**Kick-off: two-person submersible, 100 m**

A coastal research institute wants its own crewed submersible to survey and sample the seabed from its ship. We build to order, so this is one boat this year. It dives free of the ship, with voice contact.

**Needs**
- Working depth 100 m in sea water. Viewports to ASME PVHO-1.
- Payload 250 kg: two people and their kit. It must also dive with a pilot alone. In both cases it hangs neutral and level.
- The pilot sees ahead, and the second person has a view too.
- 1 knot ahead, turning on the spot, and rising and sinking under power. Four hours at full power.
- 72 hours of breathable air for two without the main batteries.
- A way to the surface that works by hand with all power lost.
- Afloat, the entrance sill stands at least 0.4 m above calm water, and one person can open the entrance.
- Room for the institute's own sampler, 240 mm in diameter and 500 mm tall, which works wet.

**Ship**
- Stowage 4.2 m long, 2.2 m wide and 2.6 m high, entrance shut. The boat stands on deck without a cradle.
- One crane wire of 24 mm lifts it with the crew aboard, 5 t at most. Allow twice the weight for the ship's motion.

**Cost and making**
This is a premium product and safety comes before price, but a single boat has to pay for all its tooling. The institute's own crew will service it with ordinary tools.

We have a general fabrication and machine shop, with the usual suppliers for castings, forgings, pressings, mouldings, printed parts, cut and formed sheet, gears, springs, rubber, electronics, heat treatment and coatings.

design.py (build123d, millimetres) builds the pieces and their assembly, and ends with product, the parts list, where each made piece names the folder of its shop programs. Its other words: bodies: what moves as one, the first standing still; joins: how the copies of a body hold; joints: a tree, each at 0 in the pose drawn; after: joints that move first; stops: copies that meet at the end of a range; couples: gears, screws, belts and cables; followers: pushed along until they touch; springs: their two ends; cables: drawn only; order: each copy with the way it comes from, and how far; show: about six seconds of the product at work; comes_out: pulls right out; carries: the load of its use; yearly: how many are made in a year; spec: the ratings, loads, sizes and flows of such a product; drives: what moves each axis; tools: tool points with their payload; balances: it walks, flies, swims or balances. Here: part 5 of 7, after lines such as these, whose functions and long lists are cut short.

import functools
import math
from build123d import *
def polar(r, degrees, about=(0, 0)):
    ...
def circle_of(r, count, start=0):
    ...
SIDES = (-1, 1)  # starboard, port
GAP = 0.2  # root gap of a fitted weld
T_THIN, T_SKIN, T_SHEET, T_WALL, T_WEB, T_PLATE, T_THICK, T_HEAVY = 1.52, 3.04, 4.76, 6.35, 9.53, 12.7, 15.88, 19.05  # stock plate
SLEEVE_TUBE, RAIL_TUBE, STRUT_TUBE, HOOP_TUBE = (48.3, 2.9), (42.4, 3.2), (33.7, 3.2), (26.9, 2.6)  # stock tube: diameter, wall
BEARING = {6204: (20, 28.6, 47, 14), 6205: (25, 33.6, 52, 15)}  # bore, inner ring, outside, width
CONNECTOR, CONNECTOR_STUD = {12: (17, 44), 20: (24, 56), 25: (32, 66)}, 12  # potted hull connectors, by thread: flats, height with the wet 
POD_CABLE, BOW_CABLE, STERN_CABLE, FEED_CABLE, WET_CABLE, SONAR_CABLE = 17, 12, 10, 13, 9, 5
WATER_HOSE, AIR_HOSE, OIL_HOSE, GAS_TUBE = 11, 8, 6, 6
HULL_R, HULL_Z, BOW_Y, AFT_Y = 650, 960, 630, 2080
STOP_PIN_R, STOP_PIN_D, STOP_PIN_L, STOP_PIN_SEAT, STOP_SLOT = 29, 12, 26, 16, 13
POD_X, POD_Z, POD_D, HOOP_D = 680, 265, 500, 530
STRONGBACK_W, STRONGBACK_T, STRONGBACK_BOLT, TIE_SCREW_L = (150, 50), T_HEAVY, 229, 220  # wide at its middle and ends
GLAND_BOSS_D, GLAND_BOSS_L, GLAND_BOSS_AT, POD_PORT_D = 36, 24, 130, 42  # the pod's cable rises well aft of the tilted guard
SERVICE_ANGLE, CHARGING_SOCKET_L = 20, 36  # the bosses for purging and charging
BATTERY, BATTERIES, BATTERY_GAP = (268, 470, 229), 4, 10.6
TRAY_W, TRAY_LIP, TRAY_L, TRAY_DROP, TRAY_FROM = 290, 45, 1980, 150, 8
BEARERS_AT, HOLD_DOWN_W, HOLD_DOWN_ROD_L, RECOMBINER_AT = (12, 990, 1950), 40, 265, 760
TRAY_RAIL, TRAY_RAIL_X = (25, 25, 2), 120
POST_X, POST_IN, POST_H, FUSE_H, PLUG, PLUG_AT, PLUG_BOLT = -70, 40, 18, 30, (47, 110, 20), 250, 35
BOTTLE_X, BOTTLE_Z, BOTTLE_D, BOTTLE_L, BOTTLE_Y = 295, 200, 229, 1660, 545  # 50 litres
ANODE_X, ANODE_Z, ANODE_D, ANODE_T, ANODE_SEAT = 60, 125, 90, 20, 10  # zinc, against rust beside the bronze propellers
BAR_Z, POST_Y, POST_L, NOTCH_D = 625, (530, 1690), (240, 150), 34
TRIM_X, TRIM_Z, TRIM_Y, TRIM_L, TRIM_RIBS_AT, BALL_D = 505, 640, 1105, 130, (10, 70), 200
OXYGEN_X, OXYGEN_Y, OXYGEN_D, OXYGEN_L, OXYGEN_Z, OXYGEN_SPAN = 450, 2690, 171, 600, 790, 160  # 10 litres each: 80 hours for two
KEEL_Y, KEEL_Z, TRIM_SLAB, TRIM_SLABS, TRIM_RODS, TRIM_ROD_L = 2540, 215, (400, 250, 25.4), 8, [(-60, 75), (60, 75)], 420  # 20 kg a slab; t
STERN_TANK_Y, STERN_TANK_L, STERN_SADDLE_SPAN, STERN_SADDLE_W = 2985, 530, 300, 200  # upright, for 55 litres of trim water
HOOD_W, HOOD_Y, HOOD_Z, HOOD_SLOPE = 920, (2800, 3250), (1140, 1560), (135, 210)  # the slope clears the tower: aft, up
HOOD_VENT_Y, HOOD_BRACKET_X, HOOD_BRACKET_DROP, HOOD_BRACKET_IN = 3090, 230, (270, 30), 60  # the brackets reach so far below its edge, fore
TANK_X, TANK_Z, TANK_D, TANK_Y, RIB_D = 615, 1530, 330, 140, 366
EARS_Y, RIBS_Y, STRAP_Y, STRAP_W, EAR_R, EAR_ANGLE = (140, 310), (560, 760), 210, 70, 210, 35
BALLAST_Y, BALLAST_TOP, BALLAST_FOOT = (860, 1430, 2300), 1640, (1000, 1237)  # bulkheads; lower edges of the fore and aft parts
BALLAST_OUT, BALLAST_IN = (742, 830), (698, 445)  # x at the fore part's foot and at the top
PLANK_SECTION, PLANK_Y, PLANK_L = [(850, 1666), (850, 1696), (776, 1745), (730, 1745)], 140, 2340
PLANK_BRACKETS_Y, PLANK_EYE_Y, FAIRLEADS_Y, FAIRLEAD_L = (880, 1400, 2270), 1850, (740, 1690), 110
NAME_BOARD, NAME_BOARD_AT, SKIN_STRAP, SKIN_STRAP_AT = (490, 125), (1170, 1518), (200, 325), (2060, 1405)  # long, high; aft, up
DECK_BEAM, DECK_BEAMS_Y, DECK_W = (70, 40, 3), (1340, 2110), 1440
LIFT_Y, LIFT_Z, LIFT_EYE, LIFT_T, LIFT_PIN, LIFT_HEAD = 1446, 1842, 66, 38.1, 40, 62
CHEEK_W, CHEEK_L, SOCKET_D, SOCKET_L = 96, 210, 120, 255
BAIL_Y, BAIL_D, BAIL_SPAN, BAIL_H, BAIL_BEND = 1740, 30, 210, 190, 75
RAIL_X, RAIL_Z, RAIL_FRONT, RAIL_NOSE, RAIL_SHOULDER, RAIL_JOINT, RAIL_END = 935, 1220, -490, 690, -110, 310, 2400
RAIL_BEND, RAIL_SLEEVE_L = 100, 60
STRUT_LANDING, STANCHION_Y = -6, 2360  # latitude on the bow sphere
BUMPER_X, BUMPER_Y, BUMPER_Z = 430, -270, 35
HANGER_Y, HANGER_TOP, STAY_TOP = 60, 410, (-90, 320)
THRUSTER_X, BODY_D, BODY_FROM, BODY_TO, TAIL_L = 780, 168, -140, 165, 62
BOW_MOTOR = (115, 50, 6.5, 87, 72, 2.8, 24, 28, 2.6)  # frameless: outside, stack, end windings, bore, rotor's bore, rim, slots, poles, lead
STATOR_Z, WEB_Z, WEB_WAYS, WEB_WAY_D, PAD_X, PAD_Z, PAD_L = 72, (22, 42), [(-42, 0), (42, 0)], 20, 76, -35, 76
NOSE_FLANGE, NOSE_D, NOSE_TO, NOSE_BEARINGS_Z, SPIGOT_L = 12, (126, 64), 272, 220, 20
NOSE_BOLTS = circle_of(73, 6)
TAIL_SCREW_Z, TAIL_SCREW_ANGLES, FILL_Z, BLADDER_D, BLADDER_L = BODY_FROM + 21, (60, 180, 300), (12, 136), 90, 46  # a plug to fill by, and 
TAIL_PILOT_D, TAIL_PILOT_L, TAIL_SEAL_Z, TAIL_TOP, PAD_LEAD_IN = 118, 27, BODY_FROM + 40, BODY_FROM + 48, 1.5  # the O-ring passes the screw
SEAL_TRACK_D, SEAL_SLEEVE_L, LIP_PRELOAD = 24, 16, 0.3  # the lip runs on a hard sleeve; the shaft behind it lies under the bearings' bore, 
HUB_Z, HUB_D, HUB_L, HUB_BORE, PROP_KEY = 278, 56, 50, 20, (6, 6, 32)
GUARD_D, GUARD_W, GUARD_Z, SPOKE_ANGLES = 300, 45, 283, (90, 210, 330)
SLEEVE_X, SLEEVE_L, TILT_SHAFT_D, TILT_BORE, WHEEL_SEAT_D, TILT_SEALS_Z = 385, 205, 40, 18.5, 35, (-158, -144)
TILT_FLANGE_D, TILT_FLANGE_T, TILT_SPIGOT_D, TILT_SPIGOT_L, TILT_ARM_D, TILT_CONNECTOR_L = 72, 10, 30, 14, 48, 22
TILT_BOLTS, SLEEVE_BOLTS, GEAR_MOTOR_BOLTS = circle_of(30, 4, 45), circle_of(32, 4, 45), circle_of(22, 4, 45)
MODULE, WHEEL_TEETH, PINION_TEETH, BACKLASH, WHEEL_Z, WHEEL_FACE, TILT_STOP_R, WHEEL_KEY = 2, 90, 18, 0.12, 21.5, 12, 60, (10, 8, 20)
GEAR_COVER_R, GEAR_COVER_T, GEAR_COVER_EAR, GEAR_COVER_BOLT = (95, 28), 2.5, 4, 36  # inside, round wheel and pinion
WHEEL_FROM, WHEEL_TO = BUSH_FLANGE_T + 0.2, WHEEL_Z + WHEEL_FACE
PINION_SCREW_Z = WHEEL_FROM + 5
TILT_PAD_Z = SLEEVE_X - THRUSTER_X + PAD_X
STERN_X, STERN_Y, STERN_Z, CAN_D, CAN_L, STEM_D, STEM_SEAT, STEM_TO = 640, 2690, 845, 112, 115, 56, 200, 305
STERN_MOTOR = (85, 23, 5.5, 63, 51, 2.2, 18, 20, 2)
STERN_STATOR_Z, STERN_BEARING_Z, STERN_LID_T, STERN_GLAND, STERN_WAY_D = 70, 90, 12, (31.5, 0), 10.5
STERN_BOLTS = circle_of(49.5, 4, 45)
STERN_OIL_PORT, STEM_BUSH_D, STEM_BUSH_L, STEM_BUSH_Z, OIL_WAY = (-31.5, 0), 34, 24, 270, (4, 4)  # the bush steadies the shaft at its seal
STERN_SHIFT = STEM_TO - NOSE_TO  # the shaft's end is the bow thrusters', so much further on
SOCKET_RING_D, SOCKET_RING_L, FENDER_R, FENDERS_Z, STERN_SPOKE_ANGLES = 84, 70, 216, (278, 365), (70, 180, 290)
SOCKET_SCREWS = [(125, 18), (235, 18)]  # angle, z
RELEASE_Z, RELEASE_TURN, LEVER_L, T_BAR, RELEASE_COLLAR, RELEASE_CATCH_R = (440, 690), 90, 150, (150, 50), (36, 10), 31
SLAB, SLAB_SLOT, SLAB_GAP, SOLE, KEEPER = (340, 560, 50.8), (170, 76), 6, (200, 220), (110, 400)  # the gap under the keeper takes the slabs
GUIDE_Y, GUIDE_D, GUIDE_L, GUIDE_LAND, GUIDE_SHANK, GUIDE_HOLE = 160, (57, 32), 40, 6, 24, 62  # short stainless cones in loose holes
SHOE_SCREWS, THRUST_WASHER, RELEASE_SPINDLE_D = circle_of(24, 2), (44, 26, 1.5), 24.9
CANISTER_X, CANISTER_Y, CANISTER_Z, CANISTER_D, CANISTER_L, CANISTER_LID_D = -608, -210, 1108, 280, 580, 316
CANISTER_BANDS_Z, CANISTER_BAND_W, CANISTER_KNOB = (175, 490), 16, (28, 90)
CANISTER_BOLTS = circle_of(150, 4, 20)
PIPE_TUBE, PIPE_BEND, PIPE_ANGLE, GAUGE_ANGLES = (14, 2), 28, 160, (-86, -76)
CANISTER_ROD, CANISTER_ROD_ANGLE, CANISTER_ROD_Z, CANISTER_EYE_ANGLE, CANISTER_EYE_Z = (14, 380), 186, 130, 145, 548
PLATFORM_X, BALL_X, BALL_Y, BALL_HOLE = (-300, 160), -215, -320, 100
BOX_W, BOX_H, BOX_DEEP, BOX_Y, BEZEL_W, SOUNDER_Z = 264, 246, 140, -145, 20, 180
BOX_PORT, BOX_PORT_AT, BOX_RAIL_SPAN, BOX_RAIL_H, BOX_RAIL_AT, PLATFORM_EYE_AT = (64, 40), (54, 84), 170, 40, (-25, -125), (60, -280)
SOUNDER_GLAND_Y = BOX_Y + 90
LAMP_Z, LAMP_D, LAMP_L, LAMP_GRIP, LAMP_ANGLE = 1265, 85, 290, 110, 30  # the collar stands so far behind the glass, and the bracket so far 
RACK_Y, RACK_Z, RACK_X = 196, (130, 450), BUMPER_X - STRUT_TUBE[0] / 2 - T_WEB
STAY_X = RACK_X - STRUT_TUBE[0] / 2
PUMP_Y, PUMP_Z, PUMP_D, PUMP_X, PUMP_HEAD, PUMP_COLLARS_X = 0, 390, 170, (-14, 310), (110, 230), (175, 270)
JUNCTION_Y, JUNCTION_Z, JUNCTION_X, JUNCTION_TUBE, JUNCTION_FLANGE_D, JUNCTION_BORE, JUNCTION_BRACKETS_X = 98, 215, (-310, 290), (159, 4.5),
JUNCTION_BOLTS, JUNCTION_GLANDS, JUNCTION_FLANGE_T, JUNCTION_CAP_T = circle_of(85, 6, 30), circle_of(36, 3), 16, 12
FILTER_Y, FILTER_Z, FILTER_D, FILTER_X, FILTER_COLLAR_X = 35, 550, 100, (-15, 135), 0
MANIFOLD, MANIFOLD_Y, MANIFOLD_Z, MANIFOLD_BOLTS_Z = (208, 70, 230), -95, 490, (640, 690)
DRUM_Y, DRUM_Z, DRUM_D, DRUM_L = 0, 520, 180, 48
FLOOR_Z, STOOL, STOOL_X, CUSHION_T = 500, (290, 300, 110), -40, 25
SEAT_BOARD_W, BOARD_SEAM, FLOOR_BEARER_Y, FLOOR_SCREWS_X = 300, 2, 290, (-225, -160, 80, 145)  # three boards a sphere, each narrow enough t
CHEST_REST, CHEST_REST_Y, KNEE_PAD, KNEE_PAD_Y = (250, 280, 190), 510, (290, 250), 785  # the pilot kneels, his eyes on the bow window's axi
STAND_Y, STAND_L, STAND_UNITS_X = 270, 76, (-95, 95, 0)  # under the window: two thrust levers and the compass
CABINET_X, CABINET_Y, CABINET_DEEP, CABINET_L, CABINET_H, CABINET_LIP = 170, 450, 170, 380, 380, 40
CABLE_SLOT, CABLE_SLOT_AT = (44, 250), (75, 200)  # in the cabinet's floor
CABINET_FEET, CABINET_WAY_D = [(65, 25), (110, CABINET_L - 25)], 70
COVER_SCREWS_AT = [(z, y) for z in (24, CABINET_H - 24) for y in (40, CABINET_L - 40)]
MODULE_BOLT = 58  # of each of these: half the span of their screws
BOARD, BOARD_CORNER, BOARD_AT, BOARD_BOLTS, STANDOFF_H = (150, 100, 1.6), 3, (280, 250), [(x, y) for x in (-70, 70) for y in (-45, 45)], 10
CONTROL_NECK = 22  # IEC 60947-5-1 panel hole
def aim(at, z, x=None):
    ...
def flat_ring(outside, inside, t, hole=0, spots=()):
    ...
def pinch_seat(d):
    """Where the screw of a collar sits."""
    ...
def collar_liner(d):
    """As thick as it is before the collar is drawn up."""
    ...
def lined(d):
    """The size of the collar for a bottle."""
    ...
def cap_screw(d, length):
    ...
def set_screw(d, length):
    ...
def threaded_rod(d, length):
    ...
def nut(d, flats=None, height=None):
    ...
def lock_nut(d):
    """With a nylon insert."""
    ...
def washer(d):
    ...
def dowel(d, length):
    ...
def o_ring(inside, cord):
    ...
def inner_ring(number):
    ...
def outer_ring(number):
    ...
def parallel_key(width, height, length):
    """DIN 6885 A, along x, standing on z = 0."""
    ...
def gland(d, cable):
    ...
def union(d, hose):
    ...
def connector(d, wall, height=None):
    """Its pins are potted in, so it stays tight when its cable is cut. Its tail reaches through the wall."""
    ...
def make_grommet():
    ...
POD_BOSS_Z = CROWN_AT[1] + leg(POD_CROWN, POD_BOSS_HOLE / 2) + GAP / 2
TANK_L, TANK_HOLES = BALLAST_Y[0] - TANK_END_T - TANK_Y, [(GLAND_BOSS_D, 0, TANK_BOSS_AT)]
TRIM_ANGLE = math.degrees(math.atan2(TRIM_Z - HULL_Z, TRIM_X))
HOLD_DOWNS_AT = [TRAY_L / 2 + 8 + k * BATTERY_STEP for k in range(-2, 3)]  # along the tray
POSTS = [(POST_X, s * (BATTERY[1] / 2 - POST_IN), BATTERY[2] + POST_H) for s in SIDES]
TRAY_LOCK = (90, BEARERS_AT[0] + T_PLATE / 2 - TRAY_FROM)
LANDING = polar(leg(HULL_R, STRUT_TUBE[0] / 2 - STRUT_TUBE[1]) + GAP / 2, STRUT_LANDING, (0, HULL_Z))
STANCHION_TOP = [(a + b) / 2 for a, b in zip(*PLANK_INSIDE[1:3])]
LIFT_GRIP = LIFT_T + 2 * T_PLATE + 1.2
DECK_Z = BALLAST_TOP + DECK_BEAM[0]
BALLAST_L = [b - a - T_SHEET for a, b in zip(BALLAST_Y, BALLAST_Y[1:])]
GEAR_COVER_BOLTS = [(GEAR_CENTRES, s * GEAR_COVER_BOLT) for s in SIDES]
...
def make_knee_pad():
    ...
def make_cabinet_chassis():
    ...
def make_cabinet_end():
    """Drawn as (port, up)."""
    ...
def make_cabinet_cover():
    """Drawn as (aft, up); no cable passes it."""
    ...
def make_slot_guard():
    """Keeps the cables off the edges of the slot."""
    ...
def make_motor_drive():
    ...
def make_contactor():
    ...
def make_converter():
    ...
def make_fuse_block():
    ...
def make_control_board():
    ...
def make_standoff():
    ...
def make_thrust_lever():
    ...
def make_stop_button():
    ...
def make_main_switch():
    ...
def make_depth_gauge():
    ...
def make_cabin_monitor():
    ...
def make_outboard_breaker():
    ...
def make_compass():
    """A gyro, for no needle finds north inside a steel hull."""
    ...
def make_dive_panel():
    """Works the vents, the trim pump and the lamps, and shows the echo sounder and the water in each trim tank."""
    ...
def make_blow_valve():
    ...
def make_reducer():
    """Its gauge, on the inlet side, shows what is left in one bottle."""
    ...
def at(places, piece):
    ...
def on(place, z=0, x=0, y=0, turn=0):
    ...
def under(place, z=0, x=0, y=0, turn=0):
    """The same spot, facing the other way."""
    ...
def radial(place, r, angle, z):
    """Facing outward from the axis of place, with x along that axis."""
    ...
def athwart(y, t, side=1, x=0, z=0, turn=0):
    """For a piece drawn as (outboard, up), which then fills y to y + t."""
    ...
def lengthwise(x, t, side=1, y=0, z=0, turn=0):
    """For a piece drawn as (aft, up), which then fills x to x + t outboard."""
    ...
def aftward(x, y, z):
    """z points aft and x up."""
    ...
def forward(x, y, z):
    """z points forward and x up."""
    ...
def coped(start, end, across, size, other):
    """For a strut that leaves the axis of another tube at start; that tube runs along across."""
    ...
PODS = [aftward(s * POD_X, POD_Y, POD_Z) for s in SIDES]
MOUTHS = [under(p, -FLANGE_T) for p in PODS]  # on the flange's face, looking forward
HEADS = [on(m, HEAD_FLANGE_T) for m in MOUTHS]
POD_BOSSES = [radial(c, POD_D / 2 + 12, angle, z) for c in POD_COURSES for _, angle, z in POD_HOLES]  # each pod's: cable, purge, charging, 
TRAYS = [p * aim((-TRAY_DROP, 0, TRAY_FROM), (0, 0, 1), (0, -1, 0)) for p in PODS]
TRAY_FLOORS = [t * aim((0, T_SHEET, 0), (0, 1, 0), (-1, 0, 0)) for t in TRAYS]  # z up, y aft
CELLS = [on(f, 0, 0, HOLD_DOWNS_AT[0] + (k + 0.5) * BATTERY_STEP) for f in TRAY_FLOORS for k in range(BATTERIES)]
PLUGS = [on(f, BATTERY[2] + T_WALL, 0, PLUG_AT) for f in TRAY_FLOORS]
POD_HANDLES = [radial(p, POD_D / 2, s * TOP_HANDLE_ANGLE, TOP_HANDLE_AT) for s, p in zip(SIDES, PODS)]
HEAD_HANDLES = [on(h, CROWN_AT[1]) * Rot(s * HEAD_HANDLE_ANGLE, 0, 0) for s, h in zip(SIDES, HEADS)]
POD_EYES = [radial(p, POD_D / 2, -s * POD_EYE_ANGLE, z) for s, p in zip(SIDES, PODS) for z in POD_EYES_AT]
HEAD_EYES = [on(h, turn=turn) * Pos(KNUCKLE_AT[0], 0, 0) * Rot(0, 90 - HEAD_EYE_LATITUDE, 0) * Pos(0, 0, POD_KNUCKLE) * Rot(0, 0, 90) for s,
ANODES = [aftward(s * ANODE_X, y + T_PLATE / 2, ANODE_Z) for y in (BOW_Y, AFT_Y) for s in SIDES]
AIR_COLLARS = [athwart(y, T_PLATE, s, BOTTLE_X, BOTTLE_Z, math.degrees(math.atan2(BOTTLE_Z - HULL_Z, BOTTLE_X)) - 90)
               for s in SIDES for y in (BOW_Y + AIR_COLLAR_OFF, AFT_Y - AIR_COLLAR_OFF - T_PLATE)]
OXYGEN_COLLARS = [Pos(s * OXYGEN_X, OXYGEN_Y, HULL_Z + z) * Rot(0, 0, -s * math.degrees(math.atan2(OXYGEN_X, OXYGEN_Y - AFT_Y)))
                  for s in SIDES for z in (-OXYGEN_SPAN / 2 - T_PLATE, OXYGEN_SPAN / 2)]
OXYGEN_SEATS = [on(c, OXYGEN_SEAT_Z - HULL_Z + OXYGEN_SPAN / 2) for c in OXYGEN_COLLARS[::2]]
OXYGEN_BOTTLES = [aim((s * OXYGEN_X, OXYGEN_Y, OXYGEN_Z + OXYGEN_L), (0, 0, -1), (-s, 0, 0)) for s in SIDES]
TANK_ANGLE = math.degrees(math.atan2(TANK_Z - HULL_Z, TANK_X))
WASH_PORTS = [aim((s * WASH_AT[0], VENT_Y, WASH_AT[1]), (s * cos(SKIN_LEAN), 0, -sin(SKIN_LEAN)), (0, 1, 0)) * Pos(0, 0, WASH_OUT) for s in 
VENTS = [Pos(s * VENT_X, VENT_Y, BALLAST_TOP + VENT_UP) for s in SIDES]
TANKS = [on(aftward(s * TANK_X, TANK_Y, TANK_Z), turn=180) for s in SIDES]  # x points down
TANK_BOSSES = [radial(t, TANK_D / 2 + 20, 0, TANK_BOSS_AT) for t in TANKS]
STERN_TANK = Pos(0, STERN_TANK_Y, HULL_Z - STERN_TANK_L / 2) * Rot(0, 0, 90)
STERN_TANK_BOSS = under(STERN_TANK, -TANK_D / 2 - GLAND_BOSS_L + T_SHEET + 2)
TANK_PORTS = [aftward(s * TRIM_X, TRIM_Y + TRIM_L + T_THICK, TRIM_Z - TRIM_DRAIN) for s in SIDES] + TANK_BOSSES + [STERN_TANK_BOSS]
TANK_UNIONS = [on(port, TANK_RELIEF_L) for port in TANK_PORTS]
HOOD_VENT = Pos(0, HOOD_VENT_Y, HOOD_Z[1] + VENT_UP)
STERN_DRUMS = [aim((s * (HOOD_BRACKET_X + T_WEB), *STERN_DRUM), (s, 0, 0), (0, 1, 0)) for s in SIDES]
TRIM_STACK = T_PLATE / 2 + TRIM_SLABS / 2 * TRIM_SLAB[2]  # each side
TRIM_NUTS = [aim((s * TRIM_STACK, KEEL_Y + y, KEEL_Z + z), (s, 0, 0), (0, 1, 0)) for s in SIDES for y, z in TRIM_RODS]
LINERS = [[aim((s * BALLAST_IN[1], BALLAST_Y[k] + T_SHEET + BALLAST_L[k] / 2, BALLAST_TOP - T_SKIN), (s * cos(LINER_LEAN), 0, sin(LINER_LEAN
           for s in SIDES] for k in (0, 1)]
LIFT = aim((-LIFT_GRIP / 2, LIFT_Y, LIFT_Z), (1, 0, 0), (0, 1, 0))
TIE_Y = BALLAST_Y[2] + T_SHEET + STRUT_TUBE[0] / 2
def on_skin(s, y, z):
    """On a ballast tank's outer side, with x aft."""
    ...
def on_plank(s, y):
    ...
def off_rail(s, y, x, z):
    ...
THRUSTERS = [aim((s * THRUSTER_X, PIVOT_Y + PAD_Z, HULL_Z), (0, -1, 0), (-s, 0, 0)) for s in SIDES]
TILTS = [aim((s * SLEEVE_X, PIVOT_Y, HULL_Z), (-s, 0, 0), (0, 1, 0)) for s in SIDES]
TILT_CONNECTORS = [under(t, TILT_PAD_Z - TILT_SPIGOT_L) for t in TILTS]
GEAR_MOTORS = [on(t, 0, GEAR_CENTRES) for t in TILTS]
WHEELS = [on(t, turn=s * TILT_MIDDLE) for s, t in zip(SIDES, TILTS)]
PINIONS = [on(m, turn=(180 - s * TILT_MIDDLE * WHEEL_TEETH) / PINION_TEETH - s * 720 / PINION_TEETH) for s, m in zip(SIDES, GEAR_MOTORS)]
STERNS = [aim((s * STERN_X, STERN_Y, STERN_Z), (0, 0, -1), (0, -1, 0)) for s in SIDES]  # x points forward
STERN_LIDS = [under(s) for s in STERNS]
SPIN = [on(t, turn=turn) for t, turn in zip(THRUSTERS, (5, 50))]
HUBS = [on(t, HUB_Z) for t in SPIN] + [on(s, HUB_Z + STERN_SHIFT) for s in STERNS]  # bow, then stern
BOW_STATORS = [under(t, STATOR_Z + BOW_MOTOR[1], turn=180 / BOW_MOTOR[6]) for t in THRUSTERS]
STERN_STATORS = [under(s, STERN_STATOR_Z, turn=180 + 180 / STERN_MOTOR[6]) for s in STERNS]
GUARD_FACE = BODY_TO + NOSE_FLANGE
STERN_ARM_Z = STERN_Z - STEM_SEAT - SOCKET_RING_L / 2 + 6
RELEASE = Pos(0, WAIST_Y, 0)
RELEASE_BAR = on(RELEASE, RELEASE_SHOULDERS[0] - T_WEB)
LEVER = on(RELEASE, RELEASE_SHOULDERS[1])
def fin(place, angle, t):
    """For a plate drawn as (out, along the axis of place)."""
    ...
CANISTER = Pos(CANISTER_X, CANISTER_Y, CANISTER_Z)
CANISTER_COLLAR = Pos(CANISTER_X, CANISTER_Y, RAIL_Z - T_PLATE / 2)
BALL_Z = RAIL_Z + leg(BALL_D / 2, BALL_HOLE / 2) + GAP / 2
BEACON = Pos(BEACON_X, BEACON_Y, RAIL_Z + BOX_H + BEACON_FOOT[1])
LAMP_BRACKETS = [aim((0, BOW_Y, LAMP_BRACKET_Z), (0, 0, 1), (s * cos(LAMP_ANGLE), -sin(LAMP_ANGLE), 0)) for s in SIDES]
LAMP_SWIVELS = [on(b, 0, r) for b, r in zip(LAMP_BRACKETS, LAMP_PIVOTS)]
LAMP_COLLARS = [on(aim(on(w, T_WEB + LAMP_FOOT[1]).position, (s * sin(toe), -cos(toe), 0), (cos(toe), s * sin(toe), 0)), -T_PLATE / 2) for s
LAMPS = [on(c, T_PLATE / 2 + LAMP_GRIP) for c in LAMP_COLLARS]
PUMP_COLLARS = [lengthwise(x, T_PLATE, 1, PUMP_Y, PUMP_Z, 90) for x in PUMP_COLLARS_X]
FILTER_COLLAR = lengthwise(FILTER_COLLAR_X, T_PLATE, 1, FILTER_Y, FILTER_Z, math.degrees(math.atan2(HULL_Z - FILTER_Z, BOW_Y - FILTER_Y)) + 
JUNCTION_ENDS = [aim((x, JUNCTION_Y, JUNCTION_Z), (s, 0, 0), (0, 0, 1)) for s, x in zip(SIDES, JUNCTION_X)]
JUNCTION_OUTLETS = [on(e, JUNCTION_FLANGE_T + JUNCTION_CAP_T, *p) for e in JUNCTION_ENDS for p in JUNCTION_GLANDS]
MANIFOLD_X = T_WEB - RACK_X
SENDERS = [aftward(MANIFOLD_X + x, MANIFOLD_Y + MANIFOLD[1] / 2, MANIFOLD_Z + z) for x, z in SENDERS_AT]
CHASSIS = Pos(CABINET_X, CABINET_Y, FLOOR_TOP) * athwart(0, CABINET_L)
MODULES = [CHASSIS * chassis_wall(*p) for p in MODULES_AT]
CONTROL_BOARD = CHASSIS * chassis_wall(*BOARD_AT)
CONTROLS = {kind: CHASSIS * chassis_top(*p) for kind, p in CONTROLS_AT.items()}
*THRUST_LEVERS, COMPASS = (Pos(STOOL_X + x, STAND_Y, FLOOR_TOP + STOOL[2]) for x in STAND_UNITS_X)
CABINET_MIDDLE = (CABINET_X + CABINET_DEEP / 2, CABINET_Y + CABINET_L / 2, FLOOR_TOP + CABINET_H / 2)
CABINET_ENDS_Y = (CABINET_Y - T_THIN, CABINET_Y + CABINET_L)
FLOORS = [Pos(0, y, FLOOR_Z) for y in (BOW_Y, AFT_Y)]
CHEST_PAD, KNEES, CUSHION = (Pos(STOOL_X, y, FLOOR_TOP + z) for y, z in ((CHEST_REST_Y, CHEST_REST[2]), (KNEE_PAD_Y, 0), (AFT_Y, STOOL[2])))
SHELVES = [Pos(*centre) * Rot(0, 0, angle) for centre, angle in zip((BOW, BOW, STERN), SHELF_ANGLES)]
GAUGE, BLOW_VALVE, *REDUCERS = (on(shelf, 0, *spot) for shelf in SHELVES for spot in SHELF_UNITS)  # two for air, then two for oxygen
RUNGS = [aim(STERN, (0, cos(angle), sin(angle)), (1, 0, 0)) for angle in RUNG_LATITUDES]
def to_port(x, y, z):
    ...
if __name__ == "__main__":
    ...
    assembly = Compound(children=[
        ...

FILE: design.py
        *at([on(h, POD_BOSS_Z + 13.5) for h in HEADS], cap_screw(16, TIE_SCREW_L)),  # Head screw
        *at(MOUTHS, make_strongback()),  # Strongback
        *at([on(m, STRONGBACK_T, *p) for m in MOUTHS for p in circle_of(STRONGBACK_BOLT, 2, 90)], cap_screw(8, 30)),  # Strongback screw
        *at([*WASH_PORTS, *TANK_BOSSES, STERN_TANK_BOSS, HOOD_VENT, *VENTS], make_gland_boss()),  # Gland boss
        *at(POD_BOSSES, make_pod_boss()),  # Pod boss
        *at(POD_BOSSES[0::4], connector(25, GLAND_BOSS_L + 4)),  # Pod penetrator
        *at(POD_BOSSES[1::4], make_purge_plug()),  # Purge plug
        *at(POD_BOSSES[3::4], make_relief_valve()),  # Relief valve
        *at(POD_BOSSES[2::4], connector(25, GLAND_BOSS_L + 4, CHARGING_SOCKET_L)),  # Charging socket
        *at(POD_HANDLES, make_grab_handle()),  # Grab handle
        *at(HEAD_HANDLES, make_head_handle()),  # Head handle
        *at([fin(place, 0, T_WEB) for place in POD_EYES + HEAD_EYES], make_cover_eye()),  # Pod eye
        *at([on(p, z, turn=-90) for p in PODS for z in BEARERS_AT], make_tray_bearer()),  # Tray bearer
        *at([on(p, BEARERS_AT[0], -TRAY_DROP - TRAY_RAIL[0] / 2, s * TRAY_RAIL_X) for p in PODS for s in SIDES], make_tray_rail()),  # Tray rail
        *at(TRAYS, make_battery_tray()),  # Battery tray
        *at([on(f, 0, s * TRAY_LOCK[0], TRAY_LOCK[1]) for f in TRAY_FLOORS for s in SIDES], cap_screw(8, 16)),  # Tray screw
        *at(CELLS, make_battery()),  # Battery
        *at([on(f, BATTERY[2], 0, HOLD_DOWNS_AT[2]) for f in TRAY_FLOORS], make_hold_down()),  # Hold down
        *at([on(f, (BATTERY[2] + HOLD_DOWN_ROD_L) / 2, 0, y) for f in TRAY_FLOORS for y in HOLD_DOWNS_AT], threaded_rod(10, HOLD_DOWN_ROD_L)),  # Hold down rod
        *at([on(f, BATTERY[2] + T_WALL, 0, y) for f in TRAY_FLOORS for y in HOLD_DOWNS_AT], lock_nut(10)),  # Hold down nut
        *at([under(f, -T_SHEET, 0, y) for f in TRAY_FLOORS for y in HOLD_DOWNS_AT], lock_nut(10)),  # Tray nut
        *at([cell * Pos(*POSTS[0]) for cell in CELLS[::BATTERIES]], make_battery_fuse()),  # Battery fuse
        *at(PLUGS, make_battery_plug()),  # Battery plug
        *at([on(f, BATTERY[2] + T_WALL, 0, RECOMBINER_AT) for f in TRAY_FLOORS], make_recombiner()),  # Recombiner
        *at([on(p, PLUG[2], 0, s * PLUG_BOLT) for p in PLUGS for s in SIDES], cap_screw(5, 25)),  # Plug screw
        athwart(BOW_Y - T_PLATE / 2, T_PLATE) * make_fore_cradle(),  # Fore cradle-1
        *at([athwart(AFT_Y - T_PLATE / 2, T_PLATE, s) for s in SIDES], make_aft_cradle()),  # Aft cradle
        *at(ANODES, make_anode()),  # Anode
        *at([on(a, ANODE_SEAT) for a in ANODES], cap_screw(8, 20)),  # Anode screw
        *at([Pos(s * POD_X, POST_Y[0], POD_Z + POD_D / 2 + GAP / 2) for s in SIDES], make_fore_post()),  # Fore post
        *at([Pos(s * POD_X, POST_Y[1], POD_Z + POD_D / 2 + GAP / 2) for s in SIDES], make_aft_post()),  # Aft post
        *at([coped((s * POD_X, POST_Y[0], BAR_Z), (s * POD_X, POST_Y[1], BAR_Z), (0, 0, 1), STRUT_TUBE, STRUT_TUBE[0]) for s in SIDES], make_side_bar()),  # Side bar
        *at([aftward(s * BOTTLE_X, BOTTLE_Y, BOTTLE_Z) for s in SIDES], make_air_bottle()),  # Air bottle
        *at(AIR_COLLARS, make_air_bottle_collar()),  # Air bottle collar
        *at(AIR_COLLARS, collar_liner(BOTTLE_D)),  # Air bottle liner
        *at([c * pinch_seat(lined(BOTTLE_D)) for c in AIR_COLLARS], cap_screw(6, 40)),  # Air bottle screw
        *at(OXYGEN_BOTTLES, make_oxygen_bottle()),  # Oxygen bottle
        *at(OXYGEN_COLLARS, make_oxygen_collar()),  # Oxygen collar
        *at(OXYGEN_COLLARS, collar_liner(OXYGEN_D)),  # Oxygen liner
        *at([c * pinch_seat(lined(OXYGEN_D)) for c in OXYGEN_COLLARS], cap_screw(6, 40)),  # Oxygen screw

        *at(OXYGEN_SEATS, make_oxygen_seat()),  # Oxygen seat
        *at([forward(s * TRIM_X, TRIM_Y, TRIM_Z) for s in SIDES], make_trim_tank_head()),  # Trim tank head
        *at([aftward(s * TRIM_X, TRIM_Y, TRIM_Z) for s in SIDES], make_trim_tank_shell()),  # Trim tank shell
        *at([aftward(s * TRIM_X, TRIM_Y + y, TRIM_Z) for s in SIDES for y in TRIM_RIBS_AT], make_trim_tank_rib()),  # Trim tank rib
        *at([athwart(TRIM_Y + TRIM_L, T_THICK, s, TRIM_X, TRIM_Z, TRIM_ANGLE) for s in SIDES], make_trim_tank_end()),  # Trim tank end
        STERN_TANK * make_stern_tank_shell(),  # Stern tank shell-1
        under(STERN_TANK) * make_stern_tank_bottom(),  # Stern tank bottom-1
        *at([Pos(0, AFT_Y, HULL_Z + z) for z in (-STERN_SADDLE_SPAN / 2 - T_WEB, STERN_SADDLE_SPAN / 2)], make_stern_tank_saddle()),  # Stern tank saddle
        lengthwise(-HOOD_W / 2, HOOD_W) * make_stern_hood(),  # Stern hood-1
        *at([lengthwise(HOOD_W / 2, T_SKIN, s) for s in SIDES], make_hood_end()),  # Hood end
        *at([lengthwise(HOOD_BRACKET_X, T_WEB, s) for s in SIDES], make_hood_bracket()),  # Hood bracket
        *at(TANK_PORTS, make_tank_relief_valve()),  # Tank relief valve
        *at(TANK_UNIONS, union(20, WATER_HOSE)),  # Tank union
        lengthwise(-T_PLATE / 2, T_PLATE, 1, KEEL_Y, KEEL_Z) * make_trim_keel(),  # Trim keel-1
        *at([lengthwise(T_PLATE / 2 + k * TRIM_SLAB[2], TRIM_SLAB[2], s, KEEL_Y, KEEL_Z) for s in SIDES for k in range(TRIM_SLABS // 2)], make_trim_weight()),  # Trim weight
        *at([on(n, TRIM_ROD_L / 2 - TRIM_STACK) for n in TRIM_NUTS[:2]], threaded_rod(16, TRIM_ROD_L)),  # Trim rod
        *at(TRIM_NUTS, washer(16)),  # Trim washer
        *at([on(n, 3) for n in TRIM_NUTS], lock_nut(16)),  # Trim nut
        *at(TANKS, make_tank_shell()),  # Tank shell
        *at([*(forward(s * TANK_X, TANK_Y, TANK_Z) for s in SIDES), on(STERN_TANK, STERN_TANK_L)], make_tank_head()),  # Tank head
        *at([athwart(y, T_WEB, s, TANK_X, TANK_Z) for s in SIDES for y in EARS_Y], make_eared_rib()),  # Eared rib
        *at([aftward(s * TANK_X, y, TANK_Z) for s in SIDES for y in RIBS_Y], make_tank_rib()),  # Tank rib
        *at([aftward(s * TANK_X, TANK_Y + TANK_L, TANK_Z) for s in SIDES], make_tank_end()),  # Tank end
        *at([aftward(s * TANK_X, STRAP_Y, TANK_Z) for s in SIDES], make_tank_strap()),  # Tank strap
        *at([athwart(STRAP_Y + STRAP_W / 2, T_WEB, s, 0, HULL_Z, TANK_ANGLE) for s in SIDES], make_tank_saddle()),  # Tank saddle
        *at([athwart(BALLAST_Y[0], T_SHEET, s) for s in SIDES], make_fore_bulkhead()),  # Fore bulkhead
        *at([athwart(BALLAST_Y[1], T_SHEET, s) for s in SIDES], make_middle_bulkhead()),  # Middle bulkhead
        *at([athwart(BALLAST_Y[2], T_SHEET, s) for s in SIDES], make_aft_bulkhead()),  # Aft bulkhead
        *at([athwart(BALLAST_Y[0] + T_SHEET, BALLAST_L[0], s) for s in SIDES], make_fore_tank_skin()),  # Fore tank skin
        *at([athwart(BALLAST_Y[1] + T_SHEET, BALLAST_L[1], s) for s in SIDES], make_aft_tank_skin()),  # Aft tank skin
        *at([on_skin(s, *NAME_BOARD_AT) for s in SIDES], make_name_board()),  # Name board
        *at([on_skin(s, *SKIN_STRAP_AT) for s in SIDES], make_skin_strap()),  # Skin strap
        *at(LINERS[0], make_fore_tank_liner()),  # Fore tank liner
        *at(LINERS[1], make_aft_tank_liner()),  # Aft tank liner
        *at(WASH_PORTS, make_wash_plug()),  # Wash plug
        *at([*VENTS, HOOD_VENT], make_vent_valve()),  # Vent valve
        *at([athwart(PLANK_Y, PLANK_L, s) for s in SIDES], make_plank()),  # Plank
        *at([fin(on_plank(s, PLANK_EYE_Y), 0, T_WEB) for s in SIDES], make_cover_eye()),  # Plank eye
        *at([athwart(y, FAIRLEAD_L, s, BALLAST_OUT[1] + DECK_BEAM[1] / 2, PLANK_SECTION[0][1] - DECK_BEAM[0] / 2) for s in SIDES for y in FAIRLEADS_Y], make_fairlead()),  # Fairlead
        *at([athwart(y, T_WALL, s) for s in SIDES for y in PLANK_BRACKETS_Y], make_plank_bracket()),  # Plank bracket
        *at([athwart(EARS_Y[0] + T_WEB, T_WALL, s) for s in SIDES], make_plank_stay()),  # Plank stay
        *at([aim((-DECK_W / 2, y + DECK_BEAM[1] / 2, DECK_Z - DECK_BEAM[0] / 2), (1, 0, 0), (0, 1, 0)) for y in DECK_BEAMS_Y], make_deck_beam()),  # Deck beam
        Pos(0, 0, DECK_Z) * make_deck_plate(),  # Deck plate-1
        Pos(0, BAIL_Y, DECK_Z + T_SHEET) * make_bail(),  # Bail-1
        lengthwise(-LIFT_T / 2, LIFT_T) * make_lifting_lug(),  # Lifting lug-1
        *at([on(LIFT, z) for z in (0.3, LIFT_GRIP - T_PLATE - 0.3)], make_link_cheek()),  # Link cheek
        Pos(0, LIFT_Y, LIFT_Z + CHEEK_L) * make_rope_socket(),  # Rope socket-1
        LIFT * make_lifting_pin(),  # Lifting pin-1
        on(LIFT, LIFT_GRIP) * flat_ring(60, 22, 4),  # Lifting washer-1
        on(LIFT, LIFT_GRIP + 4) * lock_nut(20),  # Lifting nut-1
        Pos(0, 0, RAIL_Z) * make_bow_rail(),  # Bow rail-1
        *at([aftward(s * RAIL_X, RAIL_JOINT, RAIL_Z) for s in SIDES], make_side_rail()),  # Side rail
        *at([aftward(s * RAIL_X, RAIL_JOINT - RAIL_SLEEVE_L / 2, RAIL_Z) for s in SIDES], make_rail_sleeve()),  # Rail sleeve
        *at([aftward(s * RAIL_X, RAIL_END, RAIL_Z) for s in SIDES], make_rail_cap()),  # Rail cap
        *at([off_rail(s, BOW_Y, *LANDING) for s in SIDES], make_fore_strut()),  # Fore strut
        *at([off_rail(s, AFT_Y, *LANDING) for s in SIDES], make_aft_strut()),  # Aft strut
        *at([off_rail(s, TIE_Y, 0, RAIL_Z) for s in SIDES], make_rail_tie()),  # Rail tie
        *at([off_rail(s, STANCHION_Y, *STANCHION_TOP) for s in SIDES], make_stanchion()),  # Stanchion
        aim((-BUMPER_X, BUMPER_Y, BUMPER_Z), (1, 0, 0), (0, 1, 0)) * make_bumper_bar(),  # Bumper bar-1
        *at([aim((s * BUMPER_X, BUMPER_Y, BUMPER_Z), (0, 1, 0), (-s, 0, 0)) for s in SIDES], make_bumper_side()),  # Bumper side
        coped((-BUMPER_X, HANGER_Y, BUMPER_Z), (-BUMPER_X, HANGER_Y, HANGER_TOP), (0, 1, 0), STRUT_TUBE, STRUT_TUBE[0]) * make_bumper_hanger(),  # Bumper hanger-1
        coped((STAY_X, BUMPER_Y, BUMPER_Z), (STAY_X, *STAY_TOP), (1, 0, 0), STRUT_TUBE, STRUT_TUBE[0]) * make_bumper_stay(),  # Bumper stay-1
        *at(THRUSTERS, make_thruster_housing()),  # Thruster housing
        *at(THRUSTERS, make_thruster_nose()),  # Thruster nose
        *at(THRUSTERS, make_thruster_tail()),  # Thruster tail
        *at([on(t, z) for t in THRUSTERS for z in (BODY_TO - SPIGOT_L / 2, TAIL_SEAL_Z)], o_ring(108, 4)),  # Thruster seal
        *at([on(t, TAIL_TOP) for t in THRUSTERS], make_bladder()),  # Bladder
        *at([radial(t, BOW_MOTOR[0] / 2 - 3.02 + 25, angle, TAIL_SCREW_Z) for t in THRUSTERS for angle in TAIL_SCREW_ANGLES], set_screw(8, 25)),  # Tail screw
        *at([radial(t, BODY_D / 2 - 1, 0, z) for t in THRUSTERS for z in FILL_Z] + [on(lid, STERN_LID_T - 1) for lid in STERN_LIDS], make_fill_plug()),  # Fill plug
        *at(BOW_STATORS, motor_stack(BOW_MOTOR)),  # Bow stator
        *at(BOW_STATORS, motor_windings(BOW_MOTOR)),  # Bow windings
        *at(BOW_STATORS, motor_leads(BOW_MOTOR)),  # Bow leads
        *at([on(t, STATOR_Z) for t in SPIN], motor_rotor(BOW_MOTOR)),  # Bow rotor
        *at(SPIN, make_bow_shaft()),  # Bow shaft
        *at([on(t, NOSE_BEARINGS_Z + k * BEARING[6205][3]) for t in THRUSTERS for k in (0, 1)] + [on(s, STERN_BEARING_Z) for s in STERNS], inner_ring(6205)),  # Main bearing inner
        *at([on(t, NOSE_BEARINGS_Z + k * BEARING[6205][3]) for t in THRUSTERS for k in (0, 1)] + [on(s, STERN_BEARING_Z) for s in STERNS], outer_ring(6205)),  # Main bearing outer
        *at([under(t, WEB_Z[1]) for t in THRUSTERS] + [under(s, 22) for s in STERNS], inner_ring(6204)),  # End bearing inner
        *at([under(t, WEB_Z[1]) for t in THRUSTERS] + [under(s, 22) for s in STERNS], outer_ring(6204)),  # End bearing outer
        *at([under(h, NOSE_TO - HUB_Z - 0.5) for h in HUBS[:2]], make_shaft_seal()),  # Shaft seal
        *at([under(h, NOSE_TO - HUB_Z - 0.5) for h in HUBS[2:]], make_shaft_seal()),  # Stern seal
        *at([on(h, -SEAL_SLEEVE_L) for h in HUBS], make_seal_sleeve()),  # Seal sleeve
        *at([radial(h, HUB_BORE / 2 - 0.6 * PROP_KEY[1], 0, HUB_L / 2 - 1) for h in HUBS], parallel_key(*PROP_KEY)),  # Propeller key
        *at(HUBS[0::2], make_right_propeller()),  # Right propeller
        *at(HUBS[1::2], make_left_propeller()),  # Left propeller
        *at([on(h, HUB_L) for h in HUBS], washer(16)),  # Propeller washer
        *at([on(h, HUB_L + 3) for h in HUBS], lock_nut(16)),  # Propeller nut
        *at([on(t, GUARD_FACE) for t in THRUSTERS], make_guard_ring()),  # Guard ring
        *at([fin(t, angle, T_SHEET) for t in THRUSTERS for angle in SPOKE_ANGLES], make_guard_spoke()),  # Guard spoke
        *at([on(t, GUARD_Z) for t in THRUSTERS] + [on(s, GUARD_Z + STERN_SHIFT, turn=30) for s in STERNS], make_guard_band()),  # Guard band
        *at([on(t, GUARD_FACE + T_SHEET, *p) for t in THRUSTERS for p in NOSE_BOLTS], cap_screw(6, 30)),  # Nose screw
        *at(TILTS, make_tilt_sleeve()),  # Tilt sleeve
        *at([place for t in TILTS for place in (t, under(t, -SLEEVE_L))], make_tilt_bush()),  # Tilt bush
        *at(WHEELS, make_tilt_shaft()),  # Tilt shaft
        *at([on(t, z) for t in TILTS for z in TILT_SEALS_Z], o_ring(34, 3.5)),  # Tilt seal
        *at([on(t, TILT_PAD_Z - TILT_SPIGOT_L + 7) for t in TILTS], o_ring(25, 3)),  # Spigot seal
        *at([on(t, TILT_PAD_Z + TILT_FLANGE_T, *p) for t in TILTS for p in TILT_BOLTS], cap_screw(6, 20)),  # Tilt flange screw
        *at(TILT_CONNECTORS, connector(20, CONNECTOR_STUD + 4, TILT_CONNECTOR_L)),  # Tilt penetrator
        *at(TILTS, make_tilt_motor_plate()),  # Tilt motor plate
        *at([on(t, T_WEB, *p) for t in TILTS for p in SLEEVE_BOLTS], cap_screw(5, 16)),  # Sleeve screw
        *at([on(t, 0, TILT_STOP_R) for t in TILTS], dowel(STOP_PIN_D, 32)),  # Tilt stop pin
        *at(GEAR_MOTORS, make_gear_motor()),  # Tilt motor
        *at(PINIONS, make_gear_motor_shaft()),  # Tilt motor shaft
        *at([on(m, T_WEB, *p) for m in GEAR_MOTORS for p in GEAR_MOTOR_BOLTS], cap_screw(5, 16)),  # Tilt motor screw
        *at(PINIONS, make_tilt_pinion()),  # Tilt pinion
        *at([radial(p, 6 + 8, 180, PINION_SCREW_Z) for p in PINIONS], set_screw(5, 8)),  # Pinion screw
        *at([radial(t, WHEEL_SEAT_D / 2 - 0.6 * WHEEL_KEY[1], 0, (WHEEL_FROM + WHEEL_TO) / 2) for t in WHEELS], parallel_key(*WHEEL_KEY)),  # Wheel key
        *at(WHEELS, make_tilt_wheel()),  # Tilt wheel
        *at([on(t, WHEEL_TO + 0.1) for t in TILTS], make_circlip()),  # Wheel circlip
        *at([on(t, T_WEB) for t in TILTS], make_gear_cover()),  # Gear cover
        *at([on(t, T_WEB + GEAR_COVER_EAR, *p) for t in TILTS for p in GEAR_COVER_BOLTS], cap_screw(4, 10)),  # Gear cover screw
        *at(STERNS, make_stern_body()),  # Stern body
        *at([on(s, STEM_BUSH_Z) for s in STERNS], make_stem_bush()),  # Stem bush
        *at(STERN_LIDS, make_stern_lid()),  # Stern lid
        *at([on(lid, -8) for lid in STERN_LIDS], o_ring(80, 3)),  # Stern lid seal
        *at([on(lid, STERN_LID_T, *p) for lid in STERN_LIDS for p in STERN_BOLTS], cap_screw(5, 20)),  # Stern lid screw
        *at([on(lid, STERN_LID_T, *STERN_GLAND) for lid in STERN_LIDS], gland(16, STERN_CABLE)),  # Stern gland
        *at([on(lid, STERN_LID_T, *STERN_OIL_PORT) for lid in STERN_LIDS], union(12, OIL_HOSE)),  # Oil union
        *at(STERN_STATORS, motor_stack(STERN_MOTOR)),  # Stern stator
        *at(STERN_STATORS, motor_windings(STERN_MOTOR)),  # Stern windings
        *at(STERN_STATORS, motor_leads(STERN_MOTOR)),  # Stern leads
        *at([under(s, STERN_STATOR_Z) for s in STERNS], motor_rotor(STERN_MOTOR)),  # Stern rotor
        *at(STERNS, make_stern_shaft()),  # Stern shaft
        *at([on(s, STEM_SEAT) for s in STERNS], make_stern_socket()),  # Stern socket
        *at([radial(s, STEM_D / 2 - 0.04 + 16, angle, STEM_SEAT + z) for s in STERNS for angle, z in SOCKET_SCREWS], set_screw(8, 16)),  # Socket screw
        *at([coped((s * STERN_X, STERN_Y, STERN_ARM_Z), (s * STERN_X, AFT_Y, STERN_ARM_Z), (0, 0, 1), RAIL_TUBE, SOCKET_RING_D) for s in SIDES], make_stern_arm()),  # Stern arm
        *at([lengthwise(STERN_X - T_WEB / 2, T_WEB, s, AFT_Y + T_PLATE / 2, STERN_ARM_Z + RAIL_TUBE[0] / 2) for s in SIDES], make_stern_brace()),  # Stern brace
        *at([fin(s, angle, T_WALL) for s in STERNS for angle in STERN_SPOKE_ANGLES], make_stern_spoke()),  # Stern spoke
        *at([on(s, z) for s in STERNS for z in FENDERS_Z], make_stern_fender()),  # Stern fender
        RELEASE * make_release_sleeve(),  # Release sleeve-1
        RELEASE * make_release_spindle(),  # Release spindle-1
        *at([on(RELEASE, z) for z in RELEASE_SEALS_Z[::-1]], o_ring(20, 3)),  # Release seal
        on(RELEASE, RELEASE_Z[1]) * flat_ring(*THRUST_WASHER),  # Thrust washer-1
        on(RELEASE, RELEASE_Z[1] - STOP_PIN_SEAT, -STOP_PIN_R) * dowel(STOP_PIN_D, STOP_PIN_L),  # Release stop pin-1
        LEVER * make_release_lever(),  # Release lever-1
        on(LEVER, T_PLATE, LEVER_L) * make_handle(),  # Release handle-1
        RELEASE_BAR * make_release_bar(),  # Release bar-1
        on(RELEASE_BAR, T_WEB) * make_release_shoe(),  # Release shoe-1
        *at([on(RELEASE_BAR, T_WEB + T_PLATE, *p) for p in SHOE_SCREWS], cap_screw(5, 20)),  # Shoe screw
        *at([on(LEVER, T_PLATE), under(RELEASE_BAR)], washer(16)),  # Release washer
        *at([on(LEVER, T_PLATE + 3), under(RELEASE_BAR, -3)], lock_nut(16)),  # Release nut
        on(RELEASE, RELEASE_Z[0]) * make_weight_keeper(),  # Weight keeper-1
        *at([on(RELEASE, RELEASE_Z[0], 0, s * GUIDE_Y) for s in SIDES], make_weight_guide()),  # Weight guide
        *at([on(RELEASE, WEIGHT_Z + k * SLAB[2]) for k in (0, 1)], make_drop_weight()),  # Drop weight
        on(RELEASE, WEIGHT_Z - T_SKIN) * make_weight_sole(),  # Weight sole-1
        on(CANISTER, turn=PIPE_ANGLE) * make_canister_shell(),  # Canister shell-1
        under(CANISTER) * make_canister_bottom(),  # Canister bottom-1
        on(CANISTER, CANISTER_L - T_WALL) * make_canister_flange(),  # Canister flange-1
        *at([on(CANISTER, z, turn=-90) for z in CANISTER_BANDS_Z], make_canister_band()),  # Canister band
        on(CANISTER, CANISTER_L) * make_canister_lid(),  # Canister lid-1
        on(CANISTER, CANISTER_L + T_SHEET) * make_canister_knob(),  # Canister knob-1
        *at([on(CANISTER, CANISTER_L + T_SHEET, *p) for p in CANISTER_BOLTS], cap_screw(5, 10)),  # Canister lid screw
        on(CANISTER, turn=PIPE_ANGLE) * make_canister_pipe(),  # Canister pipe-1
        *at([on(CANISTER, turn=angle) for angle in GAUGE_ANGLES], make_canister_handle()),  # Canister handle
        on(CANISTER, CANISTER_ROD_Z, *polar(CANISTER_R + T_SKIN + GAP + CANISTER_ROD[0] / 2, CANISTER_ROD_ANGLE)) * make_canister_rod(),  # Canister rod-1
        fin(radial(CANISTER, CANISTER_R, CANISTER_EYE_ANGLE, CANISTER_EYE_Z), 0, T_WEB) * make_canister_eye(),  # Canister eye-1
        CANISTER_COLLAR * make_canister_collar(),  # Canister collar-1
        CANISTER_COLLAR * pinch_seat(CANISTER_D) * cap_screw(6, 40),  # Canister screw-1
        Pos(0, 0, RAIL_Z - T_SHEET) * make_bow_platform(),  # Bow platform-1
        lengthwise(BOX_W / 2, T_SHEET, z=RAIL_Z) * make_platform_gusset(),  # Platform gusset-1
        fin(Pos(*PLATFORM_EYE_AT, RAIL_Z), 90, T_WEB) * make_cover_eye(),  # Platform eye-1
        *at([Pos(BALL_X, BALL_Y, BALL_Z), under(Pos(BALL_X, BALL_Y, BALL_Z))], make_trim_tank_head()),  # Float half
        athwart(BOX_Y, BOX_DEEP, z=RAIL_Z) * make_sounder_box(),  # Sounder box-1
        lengthwise(BOX_W / 2 - T_SKIN, T_SKIN, 1, BOX_Y, RAIL_Z) * make_sounder_wall(),  # Sounder wall-1
        athwart(BOX_Y - T_SHEET, T_SHEET, z=RAIL_Z) * make_sounder_plate(),  # Sounder plate-1
        athwart(BOX_Y - T_SHEET - T_PLATE, T_PLATE, z=RAIL_Z) * make_sounder_bezel(),  # Sounder bezel-1
        forward(BOX_PORT_AT[0], BOX_Y - T_SHEET, RAIL_Z + BOX_PORT_AT[1]) * make_box_port(),  # Box port-1
        Pos(*BOX_RAIL_AT, RAIL_Z + BOX_H) * make_box_rail(),  # Box rail-1
        forward(0, BOX_Y - T_SHEET, RAIL_Z + SOUNDER_Z) * make_echo_sounder(),  # Echo sounder-1
        aftward(0, BOX_Y, RAIL_Z + SOUNDER_Z) * nut(20, 26, 6),  # Sounder nut-1
        under(Pos(0, SOUNDER_GLAND_Y, RAIL_Z - T_SHEET)) * gland(20, WET_CABLE),  # Platform gland-1
        BEACON * make_beacon_foot(),  # Beacon foot-1
        BEACON * make_beacon(),  # Beacon-1
        *at(LAMP_BRACKETS, make_lamp_bracket()),  # Lamp bracket
        *at([under(w) for w in LAMP_SWIVELS], cap_screw(8, 25)),  # Swivel screw
        *at(LAMPS, make_lamp()),  # Lamp
        *at(LAMP_COLLARS, make_lamp_collar()),  # Lamp collar
        *at([c * pinch_seat(LAMP_D) for c in LAMP_COLLARS], cap_screw(6, 40)),  # Lamp screw
        *at([lengthwise(RACK_X, T_WEB, s) for s in SIDES], make_rack_side()),  # Rack side
        athwart(RACK_Y, T_WALL) * make_rack_back(),  # Rack back-1
        to_port(JUNCTION_X[0], JUNCTION_Y, JUNCTION_Z) * make_junction_tube(),  # Junction tube-1
        *at([lengthwise(x, T_PLATE, 1, JUNCTION_Y, JUNCTION_Z) for x in JUNCTION_BRACKETS_X], make_junction_bracket()),  # Junction bracket

        *at(JUNCTION_ENDS, make_junction_flange()),  # Junction flange
        *at([on(e, JUNCTION_FLANGE_T) for e in JUNCTION_ENDS], make_junction_cap()),  # Junction cap
        *at([on(e, JUNCTION_FLANGE_T - 8) for e in JUNCTION_ENDS], o_ring(129, 4)),  # Junction seal
        *at([on(e, JUNCTION_FLANGE_T + JUNCTION_CAP_T, *p) for e in JUNCTION_ENDS for p in JUNCTION_BOLTS], cap_screw(6, 25)),  # Junction screw
        *at(JUNCTION_OUTLETS[:4] + JUNCTION_OUTLETS[5:], gland(20, WET_CABLE)),  # Junction gland
        JUNCTION_OUTLETS[4] * gland(20, FEED_CABLE),  # Feed gland-1
        to_port(PUMP_X[0], PUMP_Y, PUMP_Z) * make_trim_pump(),  # Trim pump-1
        *at(PUMP_COLLARS, make_pump_collar()),  # Pump collar
        *at([c * pinch_seat(PUMP_D) for c in PUMP_COLLARS], cap_screw(6, 40)),  # Pump screw
        to_port(FILTER_X[0], FILTER_Y, FILTER_Z) * make_water_filter(),  # Water filter-1
        FILTER_COLLAR * make_filter_collar(),  # Filter collar-1
        FILTER_COLLAR * pinch_seat(FILTER_D) * cap_screw(6, 40),  # Filter screw-1
        lengthwise(-MANIFOLD_X, T_WEB, -1) * make_manifold_plate(),  # Manifold plate-1
        Pos(MANIFOLD_X, MANIFOLD_Y, MANIFOLD_Z) * make_manifold(),  # Manifold-1
        *at([aim((-RACK_X, MANIFOLD_Y, z), (-1, 0, 0)) for z in MANIFOLD_BOLTS_Z], cap_screw(10, 25)),  # Manifold screw
        *at(SENDERS, make_tank_sender()),  # Tank sender
        *at([aim((-RACK_X, DRUM_Y, DRUM_Z), (-1, 0, 0), (0, 0, 1)), *STERN_DRUMS], make_compensator()),  # Compensator
        *at([athwart(y + off, T_PLATE, z=HULL_Z) for y in (BOW_Y, AFT_Y) for off in (-FLOOR_BEARER_Y - T_PLATE, FLOOR_BEARER_Y)], make_floor_bearer()),  # Floor bearer
        *at(FLOORS, make_side_board()),  # Side board
        *at(FLOORS, make_seat_board()),  # Seat board
        FLOORS[0] * make_bow_floor(),  # Bow floor-1
        FLOORS[1] * make_aft_floor(),  # Aft floor-1
        *at([on(f, T_WALL, *p) for f in FLOORS for p in FLOOR_SCREWS], cap_screw(6, 16)),  # Bearer screw
        *at([on(shelf, -T_SKIN) for shelf in SHELVES], make_valve_shelf()),  # Valve shelf
        *at(RUNGS, make_rung()),  # Rung
        athwart(AFT_Y - STOOL[1] / 2, STOOL[1], 1, STOOL_X, FLOOR_TOP) * make_stool(),  # Stool-1
        CUSHION * make_cushion(),  # Cushion-1
        athwart(CHEST_REST_Y - CHEST_REST[1] / 2, CHEST_REST[1], 1, STOOL_X, FLOOR_TOP) * make_chest_rest(),  # Chest rest-1
        CHEST_PAD * make_chest_pad(),  # Chest pad-1
        KNEES * make_knee_pad(),  # Knee pad-1
        athwart(STAND_Y - STAND_L / 2, STAND_L, 1, STOOL_X, FLOOR_TOP) * make_lever_stand(),  # Lever stand-1
        CHASSIS * make_cabinet_chassis(),  # Cabinet chassis-1
        *at([Pos(CABINET_X + x, CABINET_Y + y, FLOOR_TOP + T_SKIN) for x, y in CABINET_FEET], cap_screw(6, 10)),  # Cabinet screw
        *at([athwart(y, T_THIN, 1, CABINET_X, FLOOR_TOP) for y in CABINET_ENDS_Y], make_cabinet_end()),  # Cabinet end
        *at([forward(RISER_X, y, CABINET_MIDDLE[2]) for y in CABINET_ENDS_Y], make_grommet()),  # Grommet
        Pos(RISER_X, CABINET_Y + CABLE_SLOT_AT[1], FLOOR_TOP + T_SKIN) * make_slot_guard(),  # Slot guard-1
        lengthwise(CABINET_X - T_THIN, T_THIN, 1, CABINET_Y, FLOOR_TOP) * make_cabinet_cover(),  # Cabinet cover-1
        *at([aim((CABINET_X - T_THIN, CABINET_Y + y, FLOOR_TOP + z), (-1, 0, 0)) for z, y in COVER_SCREWS_AT], cap_screw(3, 5)),  # Cabinet cover screw
        *at(MODULES[:4], make_motor_drive()),  # Motor drive
        MODULES[4] * make_contactor(),  # Contactor-1
        MODULES[5] * make_converter(),  # Converter-1
        MODULES[6] * make_fuse_block(),  # Fuse block-1
        MODULES[7] * make_fuse_block(),  # Branch fuse block-1
        *at([on(m, 3, 0, s * MODULE_BOLT) for m in MODULES for s in SIDES], cap_screw(3, 6)),  # Module screw
        *at([on(CONTROL_BOARD, 0, *p) for p in BOARD_BOLTS], make_standoff()),  # Standoff
        on(CONTROL_BOARD, STANDOFF_H) * make_control_board(),  # Control board-1
        *at([on(CONTROL_BOARD, STANDOFF_H + BOARD[2], *p) for p in BOARD_BOLTS], cap_screw(3, 6)),  # Board screw
        *at(THRUST_LEVERS, make_thrust_lever()),  # Thrust lever
        CONTROLS["stop"] * make_stop_button(),  # Stop button-1
        CONTROLS["switch"] * make_main_switch(),  # Main switch-1
        CONTROLS["monitor"] * make_cabin_monitor(),  # Cabin monitor-1
        CONTROLS["breaker"] * make_outboard_breaker(),  # Outboard breaker-1
        GAUGE * make_depth_gauge(),  # Depth gauge-1
        COMPASS * make_compass(),  # Compass-1
        CONTROLS["panel"] * make_dive_panel(),  # Dive panel-1
        BLOW_VALVE * make_blow_valve(),  # Blow valve-1
        *at(REDUCERS[:2], make_reducer()),  # Air reducer
        *at(REDUCERS[2:], make_reducer()),  # Oxygen reducer
        *at([under(c, -T_SKIN) for c in (*CONTROLS.values(), *THRUST_LEVERS, COMPASS, GAUGE, BLOW_VALVE, *REDUCERS)], nut(CONTROL_NECK, 27, 5)),  # Panel nut
